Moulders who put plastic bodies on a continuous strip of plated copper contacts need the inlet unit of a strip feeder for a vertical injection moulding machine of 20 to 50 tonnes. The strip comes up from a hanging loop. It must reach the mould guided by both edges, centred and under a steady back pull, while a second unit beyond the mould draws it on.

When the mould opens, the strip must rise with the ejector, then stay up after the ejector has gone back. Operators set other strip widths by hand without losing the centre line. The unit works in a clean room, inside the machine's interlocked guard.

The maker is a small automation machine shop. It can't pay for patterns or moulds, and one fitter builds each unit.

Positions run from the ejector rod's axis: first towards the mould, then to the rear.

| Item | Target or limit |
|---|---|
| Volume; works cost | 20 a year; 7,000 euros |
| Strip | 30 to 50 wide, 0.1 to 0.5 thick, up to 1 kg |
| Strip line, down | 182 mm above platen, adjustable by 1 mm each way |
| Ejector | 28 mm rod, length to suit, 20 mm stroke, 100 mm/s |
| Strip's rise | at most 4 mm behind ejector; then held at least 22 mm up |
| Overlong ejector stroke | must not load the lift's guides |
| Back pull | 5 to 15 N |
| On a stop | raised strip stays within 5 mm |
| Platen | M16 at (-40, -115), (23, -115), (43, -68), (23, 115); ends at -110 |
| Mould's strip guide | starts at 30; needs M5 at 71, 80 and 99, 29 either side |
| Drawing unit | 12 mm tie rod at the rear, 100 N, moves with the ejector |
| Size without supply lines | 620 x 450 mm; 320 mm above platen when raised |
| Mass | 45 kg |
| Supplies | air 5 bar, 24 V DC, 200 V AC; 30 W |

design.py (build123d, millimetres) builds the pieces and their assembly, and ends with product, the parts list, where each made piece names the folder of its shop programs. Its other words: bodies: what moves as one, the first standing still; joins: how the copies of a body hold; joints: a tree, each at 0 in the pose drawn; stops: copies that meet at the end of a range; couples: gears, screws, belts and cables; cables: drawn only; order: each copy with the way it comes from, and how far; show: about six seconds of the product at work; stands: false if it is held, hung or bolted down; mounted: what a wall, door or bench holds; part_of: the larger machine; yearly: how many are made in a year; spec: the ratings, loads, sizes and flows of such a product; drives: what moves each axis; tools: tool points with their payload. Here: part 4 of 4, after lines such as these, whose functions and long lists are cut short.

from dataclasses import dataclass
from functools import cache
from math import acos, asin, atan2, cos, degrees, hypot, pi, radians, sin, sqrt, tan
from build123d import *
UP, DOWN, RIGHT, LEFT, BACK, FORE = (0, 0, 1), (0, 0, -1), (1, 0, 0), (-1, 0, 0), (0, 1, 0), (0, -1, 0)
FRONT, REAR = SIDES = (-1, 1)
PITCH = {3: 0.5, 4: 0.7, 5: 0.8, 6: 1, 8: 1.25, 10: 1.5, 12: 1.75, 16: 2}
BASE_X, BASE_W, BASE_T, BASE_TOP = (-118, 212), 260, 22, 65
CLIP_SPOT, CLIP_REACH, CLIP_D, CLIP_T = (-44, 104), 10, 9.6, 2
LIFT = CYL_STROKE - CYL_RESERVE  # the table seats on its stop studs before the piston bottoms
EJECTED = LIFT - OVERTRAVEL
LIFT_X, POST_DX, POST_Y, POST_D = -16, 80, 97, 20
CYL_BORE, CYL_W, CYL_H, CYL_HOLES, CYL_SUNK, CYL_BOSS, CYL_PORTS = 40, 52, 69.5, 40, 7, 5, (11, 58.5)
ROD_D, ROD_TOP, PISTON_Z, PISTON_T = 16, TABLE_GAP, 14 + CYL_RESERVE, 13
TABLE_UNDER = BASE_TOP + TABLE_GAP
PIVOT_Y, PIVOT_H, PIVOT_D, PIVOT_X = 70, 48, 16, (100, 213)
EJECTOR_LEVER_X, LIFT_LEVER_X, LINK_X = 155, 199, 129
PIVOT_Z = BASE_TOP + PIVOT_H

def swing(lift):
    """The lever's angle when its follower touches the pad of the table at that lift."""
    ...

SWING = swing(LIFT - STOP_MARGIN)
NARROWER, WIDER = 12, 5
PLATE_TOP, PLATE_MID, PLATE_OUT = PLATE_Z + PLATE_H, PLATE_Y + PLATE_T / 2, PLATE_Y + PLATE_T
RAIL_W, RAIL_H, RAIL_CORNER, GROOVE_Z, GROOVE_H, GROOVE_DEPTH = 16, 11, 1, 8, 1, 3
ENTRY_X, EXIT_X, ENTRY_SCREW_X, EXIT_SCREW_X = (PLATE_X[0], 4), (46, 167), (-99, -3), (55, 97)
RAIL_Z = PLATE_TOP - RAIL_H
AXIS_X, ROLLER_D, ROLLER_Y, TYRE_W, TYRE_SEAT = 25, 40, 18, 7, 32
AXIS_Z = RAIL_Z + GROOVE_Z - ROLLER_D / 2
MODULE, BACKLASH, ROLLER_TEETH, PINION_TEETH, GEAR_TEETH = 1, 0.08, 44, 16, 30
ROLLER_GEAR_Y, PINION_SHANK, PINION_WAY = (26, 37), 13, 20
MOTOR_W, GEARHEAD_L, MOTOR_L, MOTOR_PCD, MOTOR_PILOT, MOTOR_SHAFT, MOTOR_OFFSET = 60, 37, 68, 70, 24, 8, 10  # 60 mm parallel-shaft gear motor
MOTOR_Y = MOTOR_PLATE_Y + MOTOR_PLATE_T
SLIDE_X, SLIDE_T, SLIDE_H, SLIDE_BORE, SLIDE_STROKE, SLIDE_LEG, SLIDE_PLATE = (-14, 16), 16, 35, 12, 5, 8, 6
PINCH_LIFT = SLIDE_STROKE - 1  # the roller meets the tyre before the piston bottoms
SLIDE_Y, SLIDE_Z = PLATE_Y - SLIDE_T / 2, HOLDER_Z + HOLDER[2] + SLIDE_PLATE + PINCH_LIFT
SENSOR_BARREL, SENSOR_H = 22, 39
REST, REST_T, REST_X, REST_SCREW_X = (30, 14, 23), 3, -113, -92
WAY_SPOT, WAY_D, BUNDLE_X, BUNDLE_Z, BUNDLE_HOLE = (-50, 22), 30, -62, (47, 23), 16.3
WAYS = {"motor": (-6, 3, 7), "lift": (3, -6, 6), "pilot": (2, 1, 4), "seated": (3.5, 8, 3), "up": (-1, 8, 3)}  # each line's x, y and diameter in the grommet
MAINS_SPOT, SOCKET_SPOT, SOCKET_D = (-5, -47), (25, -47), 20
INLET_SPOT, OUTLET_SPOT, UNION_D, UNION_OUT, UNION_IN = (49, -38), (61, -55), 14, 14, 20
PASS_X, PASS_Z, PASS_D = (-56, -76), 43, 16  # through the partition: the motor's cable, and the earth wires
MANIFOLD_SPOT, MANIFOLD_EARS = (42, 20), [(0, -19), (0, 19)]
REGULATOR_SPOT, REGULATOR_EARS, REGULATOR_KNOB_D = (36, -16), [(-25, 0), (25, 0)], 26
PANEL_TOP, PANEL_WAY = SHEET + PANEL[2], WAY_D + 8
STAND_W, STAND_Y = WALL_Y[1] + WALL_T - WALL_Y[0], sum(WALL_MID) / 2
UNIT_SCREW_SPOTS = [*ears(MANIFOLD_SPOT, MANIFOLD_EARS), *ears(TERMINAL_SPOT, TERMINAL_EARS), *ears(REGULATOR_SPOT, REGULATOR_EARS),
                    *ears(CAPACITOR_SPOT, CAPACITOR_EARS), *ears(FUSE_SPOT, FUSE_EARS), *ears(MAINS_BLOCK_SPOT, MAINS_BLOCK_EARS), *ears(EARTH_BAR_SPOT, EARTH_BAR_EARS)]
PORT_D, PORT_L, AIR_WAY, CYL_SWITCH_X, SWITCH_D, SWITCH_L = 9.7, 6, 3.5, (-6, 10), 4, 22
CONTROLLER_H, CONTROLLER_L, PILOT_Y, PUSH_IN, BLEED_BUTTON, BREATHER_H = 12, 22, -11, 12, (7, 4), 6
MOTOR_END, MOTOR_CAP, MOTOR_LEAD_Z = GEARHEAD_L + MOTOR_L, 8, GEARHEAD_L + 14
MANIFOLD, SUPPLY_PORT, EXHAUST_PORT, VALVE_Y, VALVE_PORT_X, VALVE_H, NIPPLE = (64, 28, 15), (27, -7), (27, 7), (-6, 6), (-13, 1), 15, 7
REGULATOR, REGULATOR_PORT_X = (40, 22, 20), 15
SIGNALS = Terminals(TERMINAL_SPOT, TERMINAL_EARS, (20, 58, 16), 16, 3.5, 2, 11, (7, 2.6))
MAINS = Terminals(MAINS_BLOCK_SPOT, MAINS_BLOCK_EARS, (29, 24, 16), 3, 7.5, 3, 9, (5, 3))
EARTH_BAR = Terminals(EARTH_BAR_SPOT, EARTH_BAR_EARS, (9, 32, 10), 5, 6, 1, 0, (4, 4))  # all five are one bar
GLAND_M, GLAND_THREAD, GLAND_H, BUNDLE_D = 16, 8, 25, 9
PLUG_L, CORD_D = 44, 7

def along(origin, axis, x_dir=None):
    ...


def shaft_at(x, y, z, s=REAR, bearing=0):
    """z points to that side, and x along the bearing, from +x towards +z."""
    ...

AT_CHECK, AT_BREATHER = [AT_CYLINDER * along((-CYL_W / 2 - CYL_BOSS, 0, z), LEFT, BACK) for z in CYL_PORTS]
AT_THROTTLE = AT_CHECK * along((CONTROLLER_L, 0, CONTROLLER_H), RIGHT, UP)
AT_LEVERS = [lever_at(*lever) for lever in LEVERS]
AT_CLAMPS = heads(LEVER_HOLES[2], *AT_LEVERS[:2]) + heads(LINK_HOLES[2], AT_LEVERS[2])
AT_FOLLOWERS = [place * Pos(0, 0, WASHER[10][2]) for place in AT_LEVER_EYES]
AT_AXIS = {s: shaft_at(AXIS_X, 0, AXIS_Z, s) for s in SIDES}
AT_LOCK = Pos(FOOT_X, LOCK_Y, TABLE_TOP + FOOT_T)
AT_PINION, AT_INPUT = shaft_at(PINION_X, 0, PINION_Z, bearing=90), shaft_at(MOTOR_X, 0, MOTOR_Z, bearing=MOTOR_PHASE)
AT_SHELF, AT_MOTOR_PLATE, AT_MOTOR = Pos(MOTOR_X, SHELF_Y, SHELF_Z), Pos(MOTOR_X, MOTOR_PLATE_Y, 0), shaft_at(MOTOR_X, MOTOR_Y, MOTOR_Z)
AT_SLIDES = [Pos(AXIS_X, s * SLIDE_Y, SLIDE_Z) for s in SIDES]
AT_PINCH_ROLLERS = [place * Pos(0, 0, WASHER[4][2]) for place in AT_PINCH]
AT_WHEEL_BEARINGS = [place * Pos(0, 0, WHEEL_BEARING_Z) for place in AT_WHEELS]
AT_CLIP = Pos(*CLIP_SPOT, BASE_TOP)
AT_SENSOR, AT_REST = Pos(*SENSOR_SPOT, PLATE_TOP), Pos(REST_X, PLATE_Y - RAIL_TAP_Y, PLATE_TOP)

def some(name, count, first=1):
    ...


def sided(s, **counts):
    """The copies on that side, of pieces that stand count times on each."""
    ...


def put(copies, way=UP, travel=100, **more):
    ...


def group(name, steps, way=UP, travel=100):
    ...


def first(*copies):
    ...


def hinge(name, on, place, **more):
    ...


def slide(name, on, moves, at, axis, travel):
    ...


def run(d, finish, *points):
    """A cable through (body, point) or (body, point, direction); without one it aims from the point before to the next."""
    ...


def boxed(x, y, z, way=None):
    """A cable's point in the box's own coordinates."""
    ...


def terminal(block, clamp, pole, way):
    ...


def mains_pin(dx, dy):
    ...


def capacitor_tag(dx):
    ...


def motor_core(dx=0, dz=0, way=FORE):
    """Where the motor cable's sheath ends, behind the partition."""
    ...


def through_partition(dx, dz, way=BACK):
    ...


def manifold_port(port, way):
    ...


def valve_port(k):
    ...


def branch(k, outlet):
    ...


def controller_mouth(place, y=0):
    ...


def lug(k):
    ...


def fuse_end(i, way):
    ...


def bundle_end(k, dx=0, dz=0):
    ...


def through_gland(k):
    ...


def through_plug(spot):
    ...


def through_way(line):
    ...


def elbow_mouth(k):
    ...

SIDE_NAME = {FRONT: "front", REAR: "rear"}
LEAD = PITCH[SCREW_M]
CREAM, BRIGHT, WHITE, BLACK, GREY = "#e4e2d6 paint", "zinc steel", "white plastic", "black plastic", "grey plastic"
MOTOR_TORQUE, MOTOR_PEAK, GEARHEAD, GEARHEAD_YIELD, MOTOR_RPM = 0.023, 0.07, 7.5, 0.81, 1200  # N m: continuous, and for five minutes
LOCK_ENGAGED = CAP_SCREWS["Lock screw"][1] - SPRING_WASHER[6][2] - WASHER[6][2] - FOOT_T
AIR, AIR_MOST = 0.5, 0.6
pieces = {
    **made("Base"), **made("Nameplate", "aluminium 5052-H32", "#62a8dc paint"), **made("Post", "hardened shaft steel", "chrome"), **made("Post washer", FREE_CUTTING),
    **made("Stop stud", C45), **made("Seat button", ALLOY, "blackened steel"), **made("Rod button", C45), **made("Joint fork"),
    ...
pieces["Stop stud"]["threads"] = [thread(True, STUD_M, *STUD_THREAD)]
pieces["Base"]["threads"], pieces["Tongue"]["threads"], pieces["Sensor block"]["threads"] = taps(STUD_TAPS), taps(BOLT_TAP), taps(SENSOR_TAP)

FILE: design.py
bodies = {
    "frame": ["Base-1"],
    "lever": ["Lever shaft-1", "Pivot spacer-1", "Link lever-1", *some("Lever", 2), "Shear pin-1", "Slit washer-1", "Key-1", "Link key-1", *some("Clamp screw", 3),
              *some("Clamp spring washer", 3), *some("Follower stud", 2), *some("Follower washer", 2), *some("Follower nut", 2)],
    "ejector follower": ["Follower ring-1"], "lift follower": ["Follower ring-2"],
    "table": ["Table-1", "Lift rod-1", "Rod button-1", "Joint fork-1", *some("Fork screw", 2), *some("Post", 4), *some("Post washer", 4),
              *some("Post spring washer", 4), *some("Post screw", 4), "Cross bar-1", *some("Bar screw", 4),
              "Tongue-1", *some("Tongue screw", 2), "Lift pad-1", *some("Pad screw", 2), "Contact bolt-1", "Contact nut-1",
              *some("Guide rail", 2), *some("Guide screw", 10), *some("Stand wall", 2), *some("Stand outer ring", 3), *some("Wall screw", 4), *some("Wall dowel", 4),
              "Pinion pillar-1", "Pillar outer ring-1", *some("Pillar screw", 2), *some("Pillar dowel", 2),
              "Stand top-1", *some("Top screw", 4), "Screw bush-1", "Motor shelf-1", *some("Shelf dowel", 2), "Motor plate-1", *some("Shelf screw", 2),
              "Gear motor-1", *some("Motor screw", 4)],
    "lock": ["Lock screw-1", "Lock spring washer-1", "Lock washer-1"],  # the washers lie loose under the screw's head
    "knob": ["Width screw-1", "Knob-1", "Knob screw-1", "Inner collar-1", "Inner collar screw-1", "Outer collar-1", "Outer collar screw-1"],
    "motor": ["Motor shaft-1", "Coupling-1", "Input shaft-1", "Gear-2", "Gear screw-2", "Stand inner ring-1", "Stand inner ring-3"],
    "pinion": ["Pinion shaft-1", "Gear-1", "Gear screw-1", "Pillar inner ring-1", "Stand inner ring-2"],
    **{f"wheel {k}": [f"Chute wheel-{k}", f"Wheel outer ring-{k}", f"Snap ring-{k + 2}"] for k in range(1, 7)},
}
joints = [
    slide("lift", "frame", "table", (LIFT_X, 0, TABLE_UNDER), UP, (0, LIFT)),
    # The ejector swings the lever, whose follower pushes the table up; the cylinder then lifts the table clear, and the lever falls back alone.
    hinge("lever", "frame", along((LIFT_LEVER_X, PIVOT_Y, PIVOT_Z), LEFT), range=[0, SWING], after={"lift": LIFT}, holds_by="load"),
    hinge("ejector follower", "lever", AT_FOLLOWERS[0]), hinge("lift follower", "lever", AT_FOLLOWERS[1]),
    hinge("lock", "table", AT_LOCK, type="screw", pitch=PITCH[6], range=[0, 360 * LOCK_ENGAGED / PITCH[6]], comes_out=True),
    hinge("knob", "table", AT_AXIS[REAR], range=[-360 * NARROWER / LEAD, 360 * WIDER / LEAD], after={"lock": 180}),
    hinge("motor", "table", AT_INPUT * Pos(0, 0, MOTOR_Y)), hinge("pinion", "table", AT_PINION * Pos(0, 0, STAND_Y)),
]
couples = [{"follows": "pinion", "drive": "motor", "ratio": -1, "between": ["Gear-1", "Gear-2"]}]
drives = [
    # The lift's brake is the pilot check valve, which shuts the supply's pressure in under the raised piston.
    # The torque motor always pulls backwards, and the feed unit draws the strip on against it.
    {"joint": "lift", "by": ["Lift cylinder-1", "Lift rod-1"], "rated": round(AIR * pi * CYL_BORE ** 2 / 4), "peak": round(AIR_MOST * pi * CYL_BORE ** 2 / 4), "speed": 100, "brake": True},
    {"joint": "motor", "by": ["Gear motor-1", "Motor shaft-1"], "rated": round(MOTOR_TORQUE * GEARHEAD * GEARHEAD_YIELD, 2),
     "peak": round(MOTOR_PEAK * GEARHEAD * GEARHEAD_YIELD, 2), "speed": 6 * MOTOR_RPM / GEARHEAD},
]
joins = [
    ["Nameplate-1", "Base-1", "glue"], ["Screw bush-1", "Stand wall-2", "press"],
    ["Coupling-1", "Input shaft-1", "clamp"], ["Coupling-1", "Motor shaft-1", "clamp"],
    *[[f"Seat button-{k}", f"Stop stud-{k}", "glue"] for k in (1, 2)], *[[f"Pivot bush-{k}", f"Bearing block-{k}", "press"] for k in (1, 2)],
    *[[name, "Lever shaft-1", "clamp"] for name in ("Lever-2", "Link lever-1")], ["Shear pin-1", "Lever shaft-1", "press"],
    *[[f"Shelf dowel-{k}", "Motor shelf-1", "press"] for k in (1, 2)],
    ["Rise throttle-1", "Pilot check valve-1", "press"], ["Exhaust filter-1", "Air outlet-1", "press"],  # each stem is pushed into a tube's collet
    *[[f"Stand inner ring-{k}", "Input shaft-1" if k % 2 else "Pinion shaft-1", "press"] for k in range(1, 4)],
    ["Pillar inner ring-1", "Pinion shaft-1", "press"], *[[f"Pillar dowel-{k}", "Pinion pillar-1", "press"] for k in (1, 2)],
    *[[f"Wall dowel-{k}", f"Stand wall-{(k + 1) // 2}", "press"] for k in range(1, 5)],
    *[[f"Wheel outer ring-{k}", f"Chute wheel-{k}", "press"] for k in range(1, 7)],
    *[[f"Bushing seal-{k}", f"Ball bushing-{k}", "press"] for k in range(1, 5)],
    *[[f"Cap rivet-{k}", f"Carriage-{(k + 3) // 4}", "press"] for k in range(1, 17)],
    *[[f"Snap ring-{k + 2}", f"Chute wheel-{k}", "snap"] for k in range(1, 7)],
    ["Way grommet-1", "Box-1", "snap"], ["Earth stud-1", "Box-1", "press"], ["Earth stud-2", "Lid-1", "press"],
    *[[f"Box lip-{k}", "Box-1", "weld"] for k in (1, 2)],  # spot welds, before the powder coat
    *[[f"Corner seal-{k}", "Box-1", "glue"] for k in range(1, 5)], ["Lid gasket-1", "Lid-1", "glue"],
    ["Knob grommet-1", "Lid-1", "snap"], *[[f"Partition grommet-{k}", "Partition-1", "snap"] for k in (1, 2)],
]


def carriage_parts(k):
    return [f"Carriage-{k}", *some("Carriage cap", 2, 2 * k - 1), *some("Cap rivet", 4, 4 * k - 3)]


side_steps, top_steps = {}, []
for k, s in enumerate(SIDES):
    name, Name, n, out, inward = SIDE_NAME[s], SIDE_NAME[s].title(), k + 1, (0, s, 0), (0, -s, 0)
    rails = [f"{Name} entry rail-1", f"{Name} exit rail-1"]
    bodies[f"{name} side"] = [f"{Name} plate-1", f"{Name} nut-1", f"{Name} flange-1", *rails, *sided(
        s, Carriage=2, Carriage_cap=4, Cap_rivet=8, Datum_saddle=1, Saddle=1, Saddle_dowel=4, Saddle_screw=8, Plate_screw=4, Rail_screw=4, Rail_dowel=4, Flange_screw=2,
        Roller_inner_ring=2, Circlip=1, Pinch_bracket=1, Bracket_spring_washer=2, Bracket_screw=2, Slide_body=1, Slide_switch=1, Slide_screw=4, Elbow_stud=2, Elbow=2,
        Chute_arm=1, Arm_screw=4, Wheel_inner_ring=3, Wheel_spacer=3, Wheel_axle=3, Wheel_washer=3, Wheel_nut=3)]
    bodies[f"{name} roller"] = sided(s, Roller_hub=1, Roller_gear=1, Tyre=1, Roller_outer_ring=2, Snap_ring=1)
    bodies[f"{name} pinch"] = sided(s, Slide_table=1, Roller_holder=1, Holder_screw=2, Pinch_washer=1, Pinch_inner_ring=1, Pinch_axle=1)
    bodies[f"{name} pinch roller"] = sided(s, Pinch_outer_ring=1, Pinch_tread=1)
    joints += [
        slide(f"{name} width", "table", f"{name} side", (AXIS_X, s * PLATE_MID, AXIS_Z), out, (-NARROWER, WIDER)),
        hinge(f"{name} roller", f"{name} side", shaft_at(AXIS_X, s * ROLLER_GEAR_Y[0], AXIS_Z)),
        slide(f"{name} pinch", f"{name} side", f"{name} pinch", AT_SLIDES[k].position, UP, (0, PINCH_LIFT)),
        hinge(f"{name} pinch roller", f"{name} pinch", shaft_at(*AT_PINCH_ROLLERS[k].position)),
        *[hinge(f"wheel {w}", f"{name} side", shaft_at(*AT_WHEEL_BEARINGS[w - 1].position)) for w in range(3 * k + 1, 3 * k + 4)],
    ]
    couples += [
        {"follows": f"{name} width", "drive": "knob", "ratio": LEAD / 360, "between": [f"{Name} nut-1", "Width screw-1"], "left": s == REAR},
        {"follows": f"{name} roller", "drive": "pinion", "ratio": -PINION_TEETH / ROLLER_TEETH, "between": [f"Roller gear-{n}", "Pinion shaft-1"]},
        {"follows": f"{name} pinch roller", "drive": f"{name} roller", "between": [f"Pinch tread-{n}", f"Tyre-{n}"], "friction": True},
    ]
    drives.append({"joint": f"{name} pinch", "by": [f"Slide body-{n}", f"Slide table-{n}"], "rated": round(AIR * pi * SLIDE_BORE ** 2 / 4),
                   "peak": round(AIR_MOST * pi * SLIDE_BORE ** 2 / 4), "speed": 50})
    joins += [[f"Tyre-{n}", f"Roller hub-{n}", "glue"], [f"Circlip-{n}", f"{Name} nut-1", "snap"], [f"Snap ring-{n}", f"Roller hub-{n}", "snap"],
              *[[copy, f"Roller hub-{n}", "press"] for copy in sided(s, Roller_outer_ring=2, Roller_gear=1)]]
    saddles, dowels = (f"Datum saddle-{n}", f"Saddle-{n}"), sided(s, Saddle_dowel=4)
    saddle_screws, screws_of_rails, rail_dowels = sided(s, Saddle_screw=8), sided(s, Rail_screw=4), sided(s, Rail_dowel=4)
    joins += [[pin, holders[j // 2], "press"] for pins, holders in ((dowels, saddles), (rail_dowels, rails)) for j, pin in enumerate(pins)]
    entry_rail, exit_rail = [[first(rails[j]), put(rail_dowels[2 * j:2 * j + 2], out, 15)] for j in (0, 1)]
    bench_steps = [
        first(f"{Name} plate-1"),
        *[step for j in (0, 1) for step in group(f"{name} saddle {j + 1}", [first(saddles[j]), put(dowels[2 * j:2 * j + 2], UP, 15)], DOWN, 20)],
        put(sided(s, Plate_screw=4), DOWN, 30), put(carriage_parts(2 * k + 1), DOWN, 20), put(saddle_screws[:4], UP, 65),
        *group(f"{name} entry rail", entry_rail, inward, 30), put(screws_of_rails[:2], out, 30), put(f"{Name} nut-1", out, 60),
        *group(f"{name} roller", [first(f"Roller hub-{n}"), put(f"Tyre-{n}", inward, 20), put(f"Roller gear-{n}", out, 20),
                                  *[put([f"Roller inner ring-{b}", f"Roller outer ring-{b}"], out, 25) for b in (2 * k + 1, 2 * k + 2)],
                                  put(f"Snap ring-{n}", out, 20)], inward, 30),
        put(f"Circlip-{n}", inward, 10), put(f"Chute arm-{n}", inward, 40), put(sided(s, Arm_screw=4), inward, 40),
        *[step for w in range(3 * k + 1, 3 * k + 4) for step in group(f"wheel {w}", [
            first(f"Chute wheel-{w}"), put([f"Wheel inner ring-{w}", f"Wheel outer ring-{w}"], inward, 20), put(f"Snap ring-{w + 2}", inward, 15),
            put(f"Wheel axle-{w}", inward, 40), put(f"Wheel spacer-{w}", out, 30)], inward, 50)],
        put(sided(s, Wheel_washer=3), out, 45), put(sided(s, Wheel_nut=3), out, 45),
    ]
    # A side runs onto the first guide with its nut still free to turn: the rear nut is spun onto the standing screw until both sides
    # are equally far from its middle, and only then keyed by its flange. The second carriage is screwed on where it stands.
    side_steps[s] = [
        put(carriage_parts(2 * k + 2), out, 80), *group(f"{name} side", bench_steps, out, 140), put(saddle_screws[4:], UP, 65),
        put(f"{Name} flange-1", out, 85), put(sided(s, Flange_screw=2), out, 40),
        {"group": f"{name} exit rail", "steps": exit_rail}, {"put": [f"@{name} exit rail"], "path": [[0, -5 * s, 0], [0, 0, 30]]}, put(screws_of_rails[2:], out, 30),
    ]
    top_steps += [
        *group(f"{name} pinch", [
            first(*sided(s, Slide_body=1, Slide_table=1, Slide_switch=1)), put(f"Roller holder-{n}", DOWN, 20), put(sided(s, Holder_screw=2), DOWN, 25),
            put(f"Pinch washer-{n}", inward, 15), put(sided(s, Pinch_inner_ring=1, Pinch_outer_ring=1, Pinch_tread=1), inward, 15), put(f"Pinch axle-{n}", inward, 30),
            put(f"Pinch bracket-{n}", out, 20), put(sided(s, Slide_screw=4), inward, 35),
            *[put([f"Elbow stud-{e}", f"Elbow-{e}"], UP, 25) for e in (2 * k + 1, 2 * k + 2)]], UP, 90),
        put(sided(s, Bracket_spring_washer=2), UP, 90), put(sided(s, Bracket_screw=2), UP, 90),
    ]
bodies["front side"] += ["Slotted foot-1", *some("Foot screw", 2), "Sensor block-1", *some("Sensor screw", 2), "Sensor barrel-1", "Sensor head-1", "Sensor washer-1", "Sensor nut-1"]
bodies["rear side"] += ["Bundle rest-1", "Rest spring washer-1", "Rest screw-1"]


def lever_steps(k, name, way):
    ahead, up = AT_LEVERS[k - 1].x_axis.direction, AT_CLAMPS[k - 1].z_axis.direction
    fit = [put("Key-1" if k == 2 else "Link key-1", ahead, 15), put(name, way, 130)] if k > 1 else [put(name, way, 130), put("Shear pin-1", up, 35), put("Slit washer-1", -ahead, 20)]
    return [*fit, put(f"Clamp spring washer-{k}", up, 20), put(f"Clamp screw-{k}", up, 45)]


def follower_steps(k, way):
    back = -Vector(way)
    return [put(f"Follower washer-{k}", way, 90), put([f"Follower stud-{k}", f"Follower ring-{k}"], way, 90), put(f"Follower nut-{k}", back, 90)]


def stand_bearing(k, way):
    return put([f"Stand inner ring-{k}", f"Stand outer ring-{k}"], way, 35)


order = [
    first("Base-1"), put("Nameplate-1", FORE, 10),
    *[put([f"Ball bushing-{k}", f"Bushing seal-{k}"], UP, 80) for k in range(1, 5)], put(some("Bushing screw", 16), UP, 90),
    *[step for k in (1, 2) for step in group(f"stop {k}", [
        first(f"Stop stud-{k}"), put(f"Seat button-{k}", UP, 15), put(f"Stud nut-{k}", DOWN, 45), put(f"Stud washer-{k}", DOWN, 30)], UP, 100)],
    *group("cylinder", [first("Lift cylinder-1", "Lift rod-1", *some("Lift switch", 2)), put(["Pilot check valve-1", "Breather-1"], LEFT, 20),
                        put("Rise throttle-1", BACK, 20), put("Rod button-1", UP, 25)]),
    put(some("Cylinder screw", 4), UP, 100), put("Joint fork-1", RIGHT, 45), put("Cable clip-1", UP, 90), put("Clip screw-1", UP, 90),
    *group("lever stop", [first("Stop bolt-1"), put("Stop nut-1", DOWN, 25)], UP, 40),
    *group("levers", [
        first("Lever shaft-1"), *lever_steps(1, "Lever-1", RIGHT), *follower_steps(1, LEFT), *lever_steps(3, "Link lever-1", LEFT),
        *group("inner block", [first("Bearing block-1"), put("Pivot bush-1", RIGHT, 25)], LEFT, 30),
        *group("outer block", [first("Bearing block-2"), put("Pivot bush-2", LEFT, 25)], RIGHT, 60),
        put("Pivot spacer-1", RIGHT, 40), *lever_steps(2, "Lever-2", RIGHT), *follower_steps(2, RIGHT)]),
    put(some("Block spring washer", 4), UP, 100), put(some("Block screw", 4), UP, 100),

    *group("box", [
        first("Box-1"), *[put(lip, LEFT, 20) for lip in some("Box lip", 2)], {"put": some("Corner seal", 4), "in_place": "poured"},
        put("Earth stud-1", DOWN, 20), put("Earth lug-2", UP, 20), put("Earth nut-1", UP, 20),
        put("Way grommet-1", RIGHT, 15), put(some("Gland", 2), UP, 20), put(some("Gland nut", 2), DOWN, 20),
        put(["Socket-1", "Mains socket-1", "Air inlet-1"], RIGHT, 40), put([*some("Socket nut", 2), "Inlet nut-1"], LEFT, 90),
        put("Air outlet-1", RIGHT, 40), put("Outlet nut-1", LEFT, 90), put("Exhaust filter-1", RIGHT, 20),
        *group("panel", [first("Panel-1"), put(["Manifold-1", "Lift valve-1", "Pinch valve-1"], LEFT, 60),
                         put(["Terminal block-1", "Mains block-1", "Earth bar-1", "Regulator-1", "Capacitor-1", "Fuse holder-1", "Earth lug-1"], LEFT, 70),
                         put(some("Unit screw", len(UNIT_SCREW_SPOTS) + 1), LEFT, 100), put(["Pilot elbow-1", "Double elbow-1"], LEFT, 40),
                         {"put": ["Double elbow-2"], "path": [[-15, 0, 0], [0, 0, -60]]},
                         *group("partition", [first("Partition-1"), put(some("Partition grommet", 2), UP, 15)], LEFT, 100),
                         put(some("Partition screw", 2), LEFT, 100), put(some("Lid spacer", 4), LEFT, 70)], LEFT, 95)], LEFT, 40),
    put(some("Box screw", 3), LEFT, 110),
    *group("table", [
        first("Table-1"), put(some("Guide rail", 2), UP, 30), put(some("Guide screw", 10), UP, 35),
        # The drive's bearings are pressed on by their inner rings, and slip into the pillar and the walls
        *group("pinion", [first("Pinion shaft-1"), put(["Pillar inner ring-1", "Pillar outer ring-1"], FORE, 55), put("Pinion pillar-1", FORE, 55)], UP, 40),
        put(some("Pillar dowel", 2), DOWN, 30), put(some("Pillar screw", 2), DOWN, 30),
        *side_steps[FRONT], put("Width screw-1", BACK, 240), *side_steps[REAR],
        *group("front wall", [
            first("Stand wall-1"),
            *group("input", [first("Input shaft-1"), put("Gear-2", BACK, 45), put("Gear screw-2", AT_INPUT.x_axis.direction, 20),
                             stand_bearing(1, FORE), stand_bearing(3, BACK)], BACK, 45)], BACK, 170),
        put("Gear-1", BACK, 45), put("Gear screw-1", UP, 40), stand_bearing(2, BACK),
        put("Inner collar-1", BACK, 45), *group("rear wall", [first("Stand wall-2"), put("Screw bush-1", FORE, 20)], BACK, 35),
        put(some("Wall dowel", 4), DOWN, 30), put(some("Wall screw", 4), DOWN, 30), put("Outer collar-1", BACK, 25),
        put(["Inner collar screw-1", "Outer collar screw-1"], RIGHT, 100),  # with the rails on the mould's centre line
        put("Stand top-1", UP, 30), put(some("Top screw", 4), UP, 30),
        put("Coupling-1", BACK, 30), *group("shelf", [first("Motor shelf-1"), put(some("Shelf dowel", 2), BACK, 55)], BACK, 20),
        *group("motor", [first("Gear motor-1", "Motor shaft-1"), put("Motor plate-1", FORE, 35), put(some("Motor screw", 4), FORE, 40)], BACK, 45),
        put(some("Shelf screw", 2), BACK, 125),
        put("Slotted foot-1", FORE, 80), put(some("Foot screw", 2), FORE, 80), put("Lock washer-1", UP, 80), put("Lock spring washer-1", UP, 80), put("Lock screw-1", UP, 90),
        put("Knob-1", FORE, 25), put("Knob screw-1", RIGHT, 100),
        put("Cross bar-1", RIGHT, 40), put(some("Bar screw", 4), RIGHT, 45),
        *group("tongue", [first("Tongue-1"), put("Lift pad-1", DOWN, 20), put(some("Pad screw", 2), UP, 30),
                          *group("contact", [first("Contact bolt-1"), put("Contact nut-1", UP, 25)], DOWN, 30)], DOWN, 30),
        put(some("Tongue screw", 2), DOWN, 90),
        put(some("Post", 4), DOWN, 30), put(some("Post washer", 4), UP, 80), put(some("Post spring washer", 4), UP, 80), put(some("Post screw", 4), UP, 100)], UP, 140),
    put(some("Fork screw", 2), UP, 110), *top_steps,
    put(["Sensor block-1", "Bundle rest-1"], UP, 80), put("Rest spring washer-1", UP, 80), put([*some("Sensor screw", 2), "Rest screw-1"], UP, 80),
    *group("sensor", [first("Sensor barrel-1", "Sensor head-1"), put("Sensor nut-1", DOWN, 15), put("Sensor washer-1", DOWN, 15)], UP, 80),
    {"group": "lid", "steps": [first("Lid-1"), put("Earth stud-2", LEFT, 20), put("Earth lug-3", RIGHT, 20), put("Earth nut-2", RIGHT, 20),
                               put("Lid gasket-1", RIGHT, 20), put("Knob grommet-1", LEFT, 15)]},
    {"put": ["@lid"], "path": [[-20, 0, 0], [-6, 0, -12], [0, -220, 0]]}, put(some("Lid screw", 4), LEFT, 20),
]

# Supplies, from the line's cabinet; the moulding machine's stop circuit cuts both there. Each has its own cable, socket and terminals.
#   200 V AC, 0.2 A, from the torque regulator to the mains socket, in cores of 0.75 mm2. Live (brown) through the fuse to the mains block's pole L,
#   neutral (blue) to pole N. Gear motor (black 7 mm cable): main winding on L, common on N, second winding (red) on AUX; capacitor from L to AUX.
#   Earth (green): socket to the earth bar, and from there one wire each to the motor, the panel's lug and the studs of box and lid,
#   which are masked from the paint.
#   24 V DC, 0.2 A, fused in the cabinet, to the 10-pole socket and the terminal block: poles 0 to 2 are bridged for 24 V, 3 to 5 for 0 V.
#   Outputs on 6 to 8: the lift valve's two coils and the pinch valve's one (red). Inputs on 11 to 15: the two lift switches (grey),
#   the two slide switches (black and white) and the strip sensor (yellow), the last three through the bundles.
#   Air, 5 bar, from the line's filter and mist separator, by the inlet union to the manifold (6 mm tube). All exhaust goes from the manifold
#   to the outlet union (6 mm tube) and its filter, outside the box. The 200 V parts stand behind the partition.
# The lift is single-acting: the room over the piston is always open through its breather. At each shot:
#   1. Valve still down, check valve held open, no pressure under the piston: the ejector lifts the table by EJECTED, and stays forward.
#   2. Valve up, on the ejector's forward signal: air through the rise throttle and the check valve under the piston (6 mm tube), which takes the
#      table off the lever and presses it on to the cylinder's cap with four times its weight. The flow is metered in.
#   3. Only the up switch lets the ejector go back and the strip be fed. On a stop the check valve keeps the pressure in, and the table up.
#   4. Valve down: air only to the check valve's pilot (4 mm tube). The table sinks by its weight on 1 bar, metered out; the seated switch lets
#      the mould close, and the valve stays down until step 2.
#   A stop centres the valve and shuts the check valve. On the way up or down the air under the piston only balances the table, which stays
#   where it is. For service, the button on the check valve lets that air out through the throttle, and the table sinks onto its studs.
# The pinch (4 mm tubes): valve at rest, air under both slides' pistons, so on a stop the rollers stand open for threading and for the width knob.
#   Switched: through the regulator over the pistons.
BUNDLE_START = [(1, -30, 295.5), (-4, 27, 288)]
EARTH, LIVE, NEUTRAL, SECOND = "green plastic", "brown plastic", "blue plastic", "red plastic"
POLE_N, POLE_AUX, POLE_L = range(3)
cables = [
    run(BUNDLE_D, WHITE, ("front side", BUNDLE_START[0], LEFT), ("front side", (-70, -20, 293)), ("front side", (-132, 0, 284)), ("table", (-179, 11, 266)),
        ("table", (-201, 33, 238)), ("table", (-190, 56, 210)), *through_gland(0)),
    run(BUNDLE_D, WHITE, ("rear side", BUNDLE_START[1], (-1, 0, -0.4)), ("rear side", (-63, 30, 268)), ("rear side", (REST_X, 32, PLATE_TOP + REST[2] + 5)), ("table", (-158, 48, 245)),
        ("table", (-167, 61, 219)), *through_gland(1)),
    run(4, WHITE, elbow_mouth(0), ("front side", BUNDLE_START[0], LEFT)),
    run(4, WHITE, elbow_mouth(1), ("front side", (12, -19, 295.5), LEFT), ("front side", (-14, -26, 295), LEFT)),
    run(4, WHITE, elbow_mouth(2), ("rear side", (-17, 27.5, 284), (-1, 0, -0.45))),
    run(4, WHITE, elbow_mouth(3), ("rear side", (12, 19, 295), LEFT), ("rear side", (-16, 26, 284), (-1, 0.1, -0.4))),
    run(3, "black rubber", ("front side", (AXIS_X + 1, 7.5 - SLIDE_Y, SLIDE_Z + 16), (0, 0.4, -1)), ("front side", (12, -13, 247)), ("front side", (-14, -10, 245)),
        ("front side", (-31, -12, 268)), ("front side", (-48, -22, 292), (-1, -0.3, 0.6))),
    run(2, WHITE, ("rear side", (AXIS_X + 1, SLIDE_Y - 7.5, SLIDE_Z + 32), UP), ("rear side", (17, 17, 291), LEFT), ("rear side", (-10, 25, 286), LEFT)),
    run(3, "yellow plastic", ("front side", (AT_SENSOR * Pos(4, 0, SENSOR_H)).position, (0.5, 0, 1)), ("front side", (-66, -18, 285), (1, 0, 0.9))),
    run(2, "black rubber", ("front side", (-66, -18, 285), (1, 0, 0.9)), ("front side", (-45, -23, 292), RIGHT)),
    run(7, "black rubber", motor_core(way=BACK), boxed(PASS_X[0], 3, PASS_Z, BACK), boxed(PASS_X[0], WAY_SPOT[1] + WAYS["motor"][1], 21, DOWN), *through_way("motor"),
        ("frame", (-86, 59, 90)), ("frame", (-60, 75, 75)),
        *[("frame", (AT_CLIP * Pos(-CLIP_REACH, y, CLIP_D / 2)).position, BACK) for y in (-6, 6)], ("frame", (-64, 148, 82)), ("table", (-100, 182, 116)),
        ("table", (-98, 207, 155)), ("table", (AT_MOTOR * Pos(-MOTOR_W / 2 - 6, MOTOR_OFFSET, MOTOR_LEAD_Z)).position, RIGHT)),
    run(6, GREY, valve_port(0), boxed(33, 7, 70, (-1, -0.2, 0)), boxed(-16, 6, 70, LEFT), boxed(-43, 14, 42), *through_way("lift"), controller_mouth(AT_THROTTLE)),
    run(4, WHITE, branch(0, 0), boxed(-14, 20, 47), boxed(-41, 23, 35), *through_way("pilot"), ("frame", (-78, 47, 91)), controller_mouth(AT_CHECK, PILOT_Y)),
    run(3, GREY, terminal(SIGNALS, 0, 11, UP), boxed(-31, 31, 33), *through_way("seated"), ("frame", (-102, 38, 106)), ("frame", (-96, 18, 101)), ("frame", (-84, -8, 85)), ("frame", (-58, -34, 73)),
        ("frame", (-40, -45, 85)), ("frame", (-33, -40, 115)), ("frame", (LIFT_X + CYL_SWITCH_X[0], 1.5 - CYL_W / 2, BASE_TOP + PISTON_Z + SWITCH_L), (0, 0.8, -1))),
    run(3, GREY, terminal(SIGNALS, 0, 12, UP), boxed(-34, 35, 35), *through_way("up"), ("frame", (-98, 40, 110)), ("frame", (-96, 14, 105)), ("frame", (-88, -10, 84)), ("frame", (-62, -38, 70)),
        ("frame", (-42, -50, 91)), ("frame", (-30, -44, 127)), ("frame", (-14, -35, 141)), ("frame", (LIFT_X + CYL_SWITCH_X[1], 1.5 - CYL_W / 2, BASE_TOP + PISTON_Z + LIFT + SWITCH_L), (0, 0.9, -1))),
    run(6, GREY, boxed(*INLET_SPOT, UNION_IN, UP), boxed(55, -32, 50), boxed(65, -7, 57), manifold_port(SUPPLY_PORT, DOWN)),
    run(6, GREY, manifold_port(EXHAUST_PORT, UP), boxed(73, 14, 64), boxed(74, -16, 72), boxed(66, -45, 56), boxed(*OUTLET_SPOT, UNION_IN, DOWN)),
    run(4, WHITE, valve_port(1), boxed(58, 18, 72), boxed(55, -4, 68), boxed(REGULATOR_SPOT[0] + REGULATOR_PORT_X, REGULATOR_SPOT[1], PANEL_TOP + REGULATOR[2] + NIPPLE, DOWN)),
    run(4, WHITE, branch(2, 1), boxed(-8, 13, 56), boxed(-30, 25, 58), boxed(-58, 40, 52), bundle_end(0, -2, 1)),
    run(4, WHITE, branch(2, 0), boxed(-7, 10, 37), boxed(-22, 26, 41), boxed(-42, 35, 42), boxed(-60, 44, 30), bundle_end(1, -2, 1)),
    run(4, WHITE, branch(1, 1), boxed(-16, 34, 56), boxed(-48, 44, 50), bundle_end(0, 2, 1)),
    run(4, WHITE, branch(1, 0), boxed(-16, 36, 45), boxed(-49, 44, 30), bundle_end(1, 2, 1)),
    *[run(2, WHITE, terminal(SIGNALS, 0, 15 - k, UP), boxed(-30, 48 - 4 * k, 37 - 6 * k), boxed(-54, 51, BUNDLE_Z[k] - 3), bundle_end(k, 0, -2.5)) for k in (0, 1)],
    *[run(2, "red plastic", terminal(SIGNALS, 1, 6 + 2 * k, UP), boxed(MANIFOLD_SPOT[0] - 42, MANIFOLD_SPOT[1] + y, 29, RIGHT)) for k, y in enumerate(VALVE_Y)],
    run(6, GREY, boxed(*SOCKET_SPOT, 14, UP), boxed(25, -38, 52), boxed(12, -20, 61), boxed(-3, -9, 50), terminal(SIGNALS, 1, 0, DOWN)),
    run(2, LIVE, mains_pin(-3, 4), boxed(-18, -36, 34), fuse_end(1, DOWN)),
    run(2, LIVE, fuse_end(-1, UP), boxed(-53, -35, 28), terminal(MAINS, 0, POLE_L, DOWN)),
    run(2, NEUTRAL, mains_pin(-3, -4), boxed(-21, -54, 34), terminal(MAINS, 2, POLE_N, DOWN)),
    run(2, LIVE, capacitor_tag(5), boxed(-37, -28, 39), terminal(MAINS, 2, POLE_L, DOWN)),
    run(2, SECOND, capacitor_tag(11), boxed(-33, -32, 43), terminal(MAINS, 2, POLE_AUX, DOWN)),
    run(2, LIVE, motor_core(1.5, -1.5), boxed(-48, -32, 38), terminal(MAINS, 1, POLE_L, DOWN)),
    run(2, SECOND, motor_core(1.5, 1.5), boxed(-49, -38, 42), terminal(MAINS, 1, POLE_AUX, DOWN)),
    run(2, NEUTRAL, motor_core(-1.5, 1.5), boxed(-56, -44, 42), terminal(MAINS, 0, POLE_N, DOWN)),
    run(2, EARTH, motor_core(-1.5, -1.5), boxed(-66, -21, 41.5, LEFT), *through_partition(2, -1.5), boxed(-75, 9, 36), terminal(EARTH_BAR, 0, 1, DOWN)),
    run(2, EARTH, mains_pin(4, 0), boxed(-12, -44, 46), boxed(-46, -38, 54), boxed(-74, -26, 46), *through_partition(-2, -1.5), terminal(EARTH_BAR, 0, 0, DOWN)),
    run(2, EARTH, terminal(EARTH_BAR, 0, 2, UP), boxed(-78, 14, 38), *through_partition(0, 2, FORE), boxed(-70, -42, 52), boxed(-48, -63, 50), lug(1)),
    # The lid's wire is 320 long and lies in a loop under the lid, which can so be taken right off
    run(2, EARTH, terminal(EARTH_BAR, 0, 3, UP), boxed(-82, 32, 56), boxed(-62, 52, 76), boxed(50, 54, 78, RIGHT), boxed(60, 44, 78, FORE), boxed(50, 34, 78, LEFT),
        boxed(-20, 34, 80, LEFT), lug(2)),
    run(2, EARTH, terminal(EARTH_BAR, 0, 4, UP), boxed(-75, 40, 23), boxed(-69, 49, 15), lug(0)),
    # Both cords leave from under the base's free end, and rise behind it before they reach the platen
    run(CORD_D, "black rubber", *through_plug(MAINS_SPOT), ("frame", (-49, 30, 23), BACK), ("frame", (-52, 113, 23), BACK), ("frame", (-39, 143, 40)), ("frame", (0, 146, 52), RIGHT),
        ("frame", (100, 146, 54)), ("frame", (200, 146, 66)), ("frame", (275, 150, 97), (1, 0.3, 0.5))),
    run(CORD_D, "black rubber", *through_plug(SOCKET_SPOT), ("frame", (-40, 9, 23), BACK), ("frame", (-43, 126, 23), BACK), ("frame", (-29, 156, 41)), ("frame", (10, 160, 50), RIGHT),
        ("frame", (110, 160, 50)), ("frame", (200, 160, 56)), ("frame", (290, 160, 65), RIGHT)),
]

CYCLE = [
    {"move": {"lever": swing(0)}, "seconds": 0.1, "steady": True},
    *[{"move": {"lever": swing(up), "lift": up}, "seconds": 0.3, "steady": True} for up in (EJECTED / 3, 2 * EJECTED / 3, EJECTED)],
    {"move": {"lift": LIFT}, "seconds": 0.3},
    {"move": {"lever": 0}, "seconds": 0.5},
    {"move": {"motor": 900}, "seconds": 1.2, "steady": True},
    {"move": {"lift": 0}, "seconds": 0.7},
]
product = {
    "name": "Strip feeder for insert moulding, inlet unit",
    "yearly": 20,
    "pieces": pieces,
    "bodies": bodies,
    "joins": joins,
    "joints": joints,
    "stops": [
        {"joint": "lift", "at": 0, "between": ["Table-1", "Seat button-1"]}, {"joint": "lift", "at": LIFT, "between": ["Lift rod-1", "Lift cylinder-1"]},
        {"joint": "lever", "at": 0, "between": ["Lever-1", "Base-1"]}, {"joint": "lever", "at": SWING, "between": ["Link lever-1", "Stop bolt-1"]},
        *[{"joint": "knob", "at": 360 * end / LEAD, "between": ["Slotted foot-1", "Lock screw-1"]} for end in (-NARROWER, WIDER)],
    ],
    "couples": couples,
    "drives": drives,
    "tools": [{"on": "Front exit rail-1", "at": [EXIT_X[1], 0, RAIL_Z + GROOVE_Z], "payload_kg": 1}],
    "cables": cables,
    "order": order,
    "show": [
        {"move": {"front pinch": PINCH_LIFT, "rear pinch": PINCH_LIFT, "lock": 180}, "seconds": 0.4},
        {"move": {"knob": -360 * 9 / LEAD}, "seconds": 1}, {"move": {"knob": 0}, "seconds": 0.8},
        {"move": {"front pinch": 0, "rear pinch": 0, "lock": 0}, "seconds": 0.4},
        *CYCLE,
    ],
    "stands": False,
    "mounted": ["Base-1"],
    "part_of": "vertical injection moulding machine",
    "spec": {
        "size": [520, 380, 300], "grams": 38000,
        "volts": 200, "watts": 30,
        "work": [{"drive": "knob", "by": "finger", "out": "front width", "travel": NARROWER + WIDER, "newtons": 20},
                 {"drive": "lift", "by": "fluid", "out": "lift", "travel": LIFT, "newtons": 300, "rated": drives[0]["rated"]}],
        # The supply under the piston, and the vent of the room over it
        "flows": [{"of": "air", "bar": bar, "in": list(mouth.position), "out": [LIFT_X - ROD_D / 2 - 4, 0, BASE_TOP + z], "bore": 2.5}
                  for bar, mouth, z in zip((10 * AIR_MOST, 0.1), (AT_THROTTLE * Pos(CONTROLLER_L - 3, 0, CONTROLLER_H), AT_BREATHER * Pos(0, 0, BREATHER_H - 3)), CYL_PORTS)],
        "loads": [{"on": "Lift pad-1", "newtons": 300, "way": [0, 0, 1]}, {"on": "Tyre-1", "newtons": 68, "way": [0, 0, -1]}, {"joint": "knob", "newton_metres": 2}],
    },
}
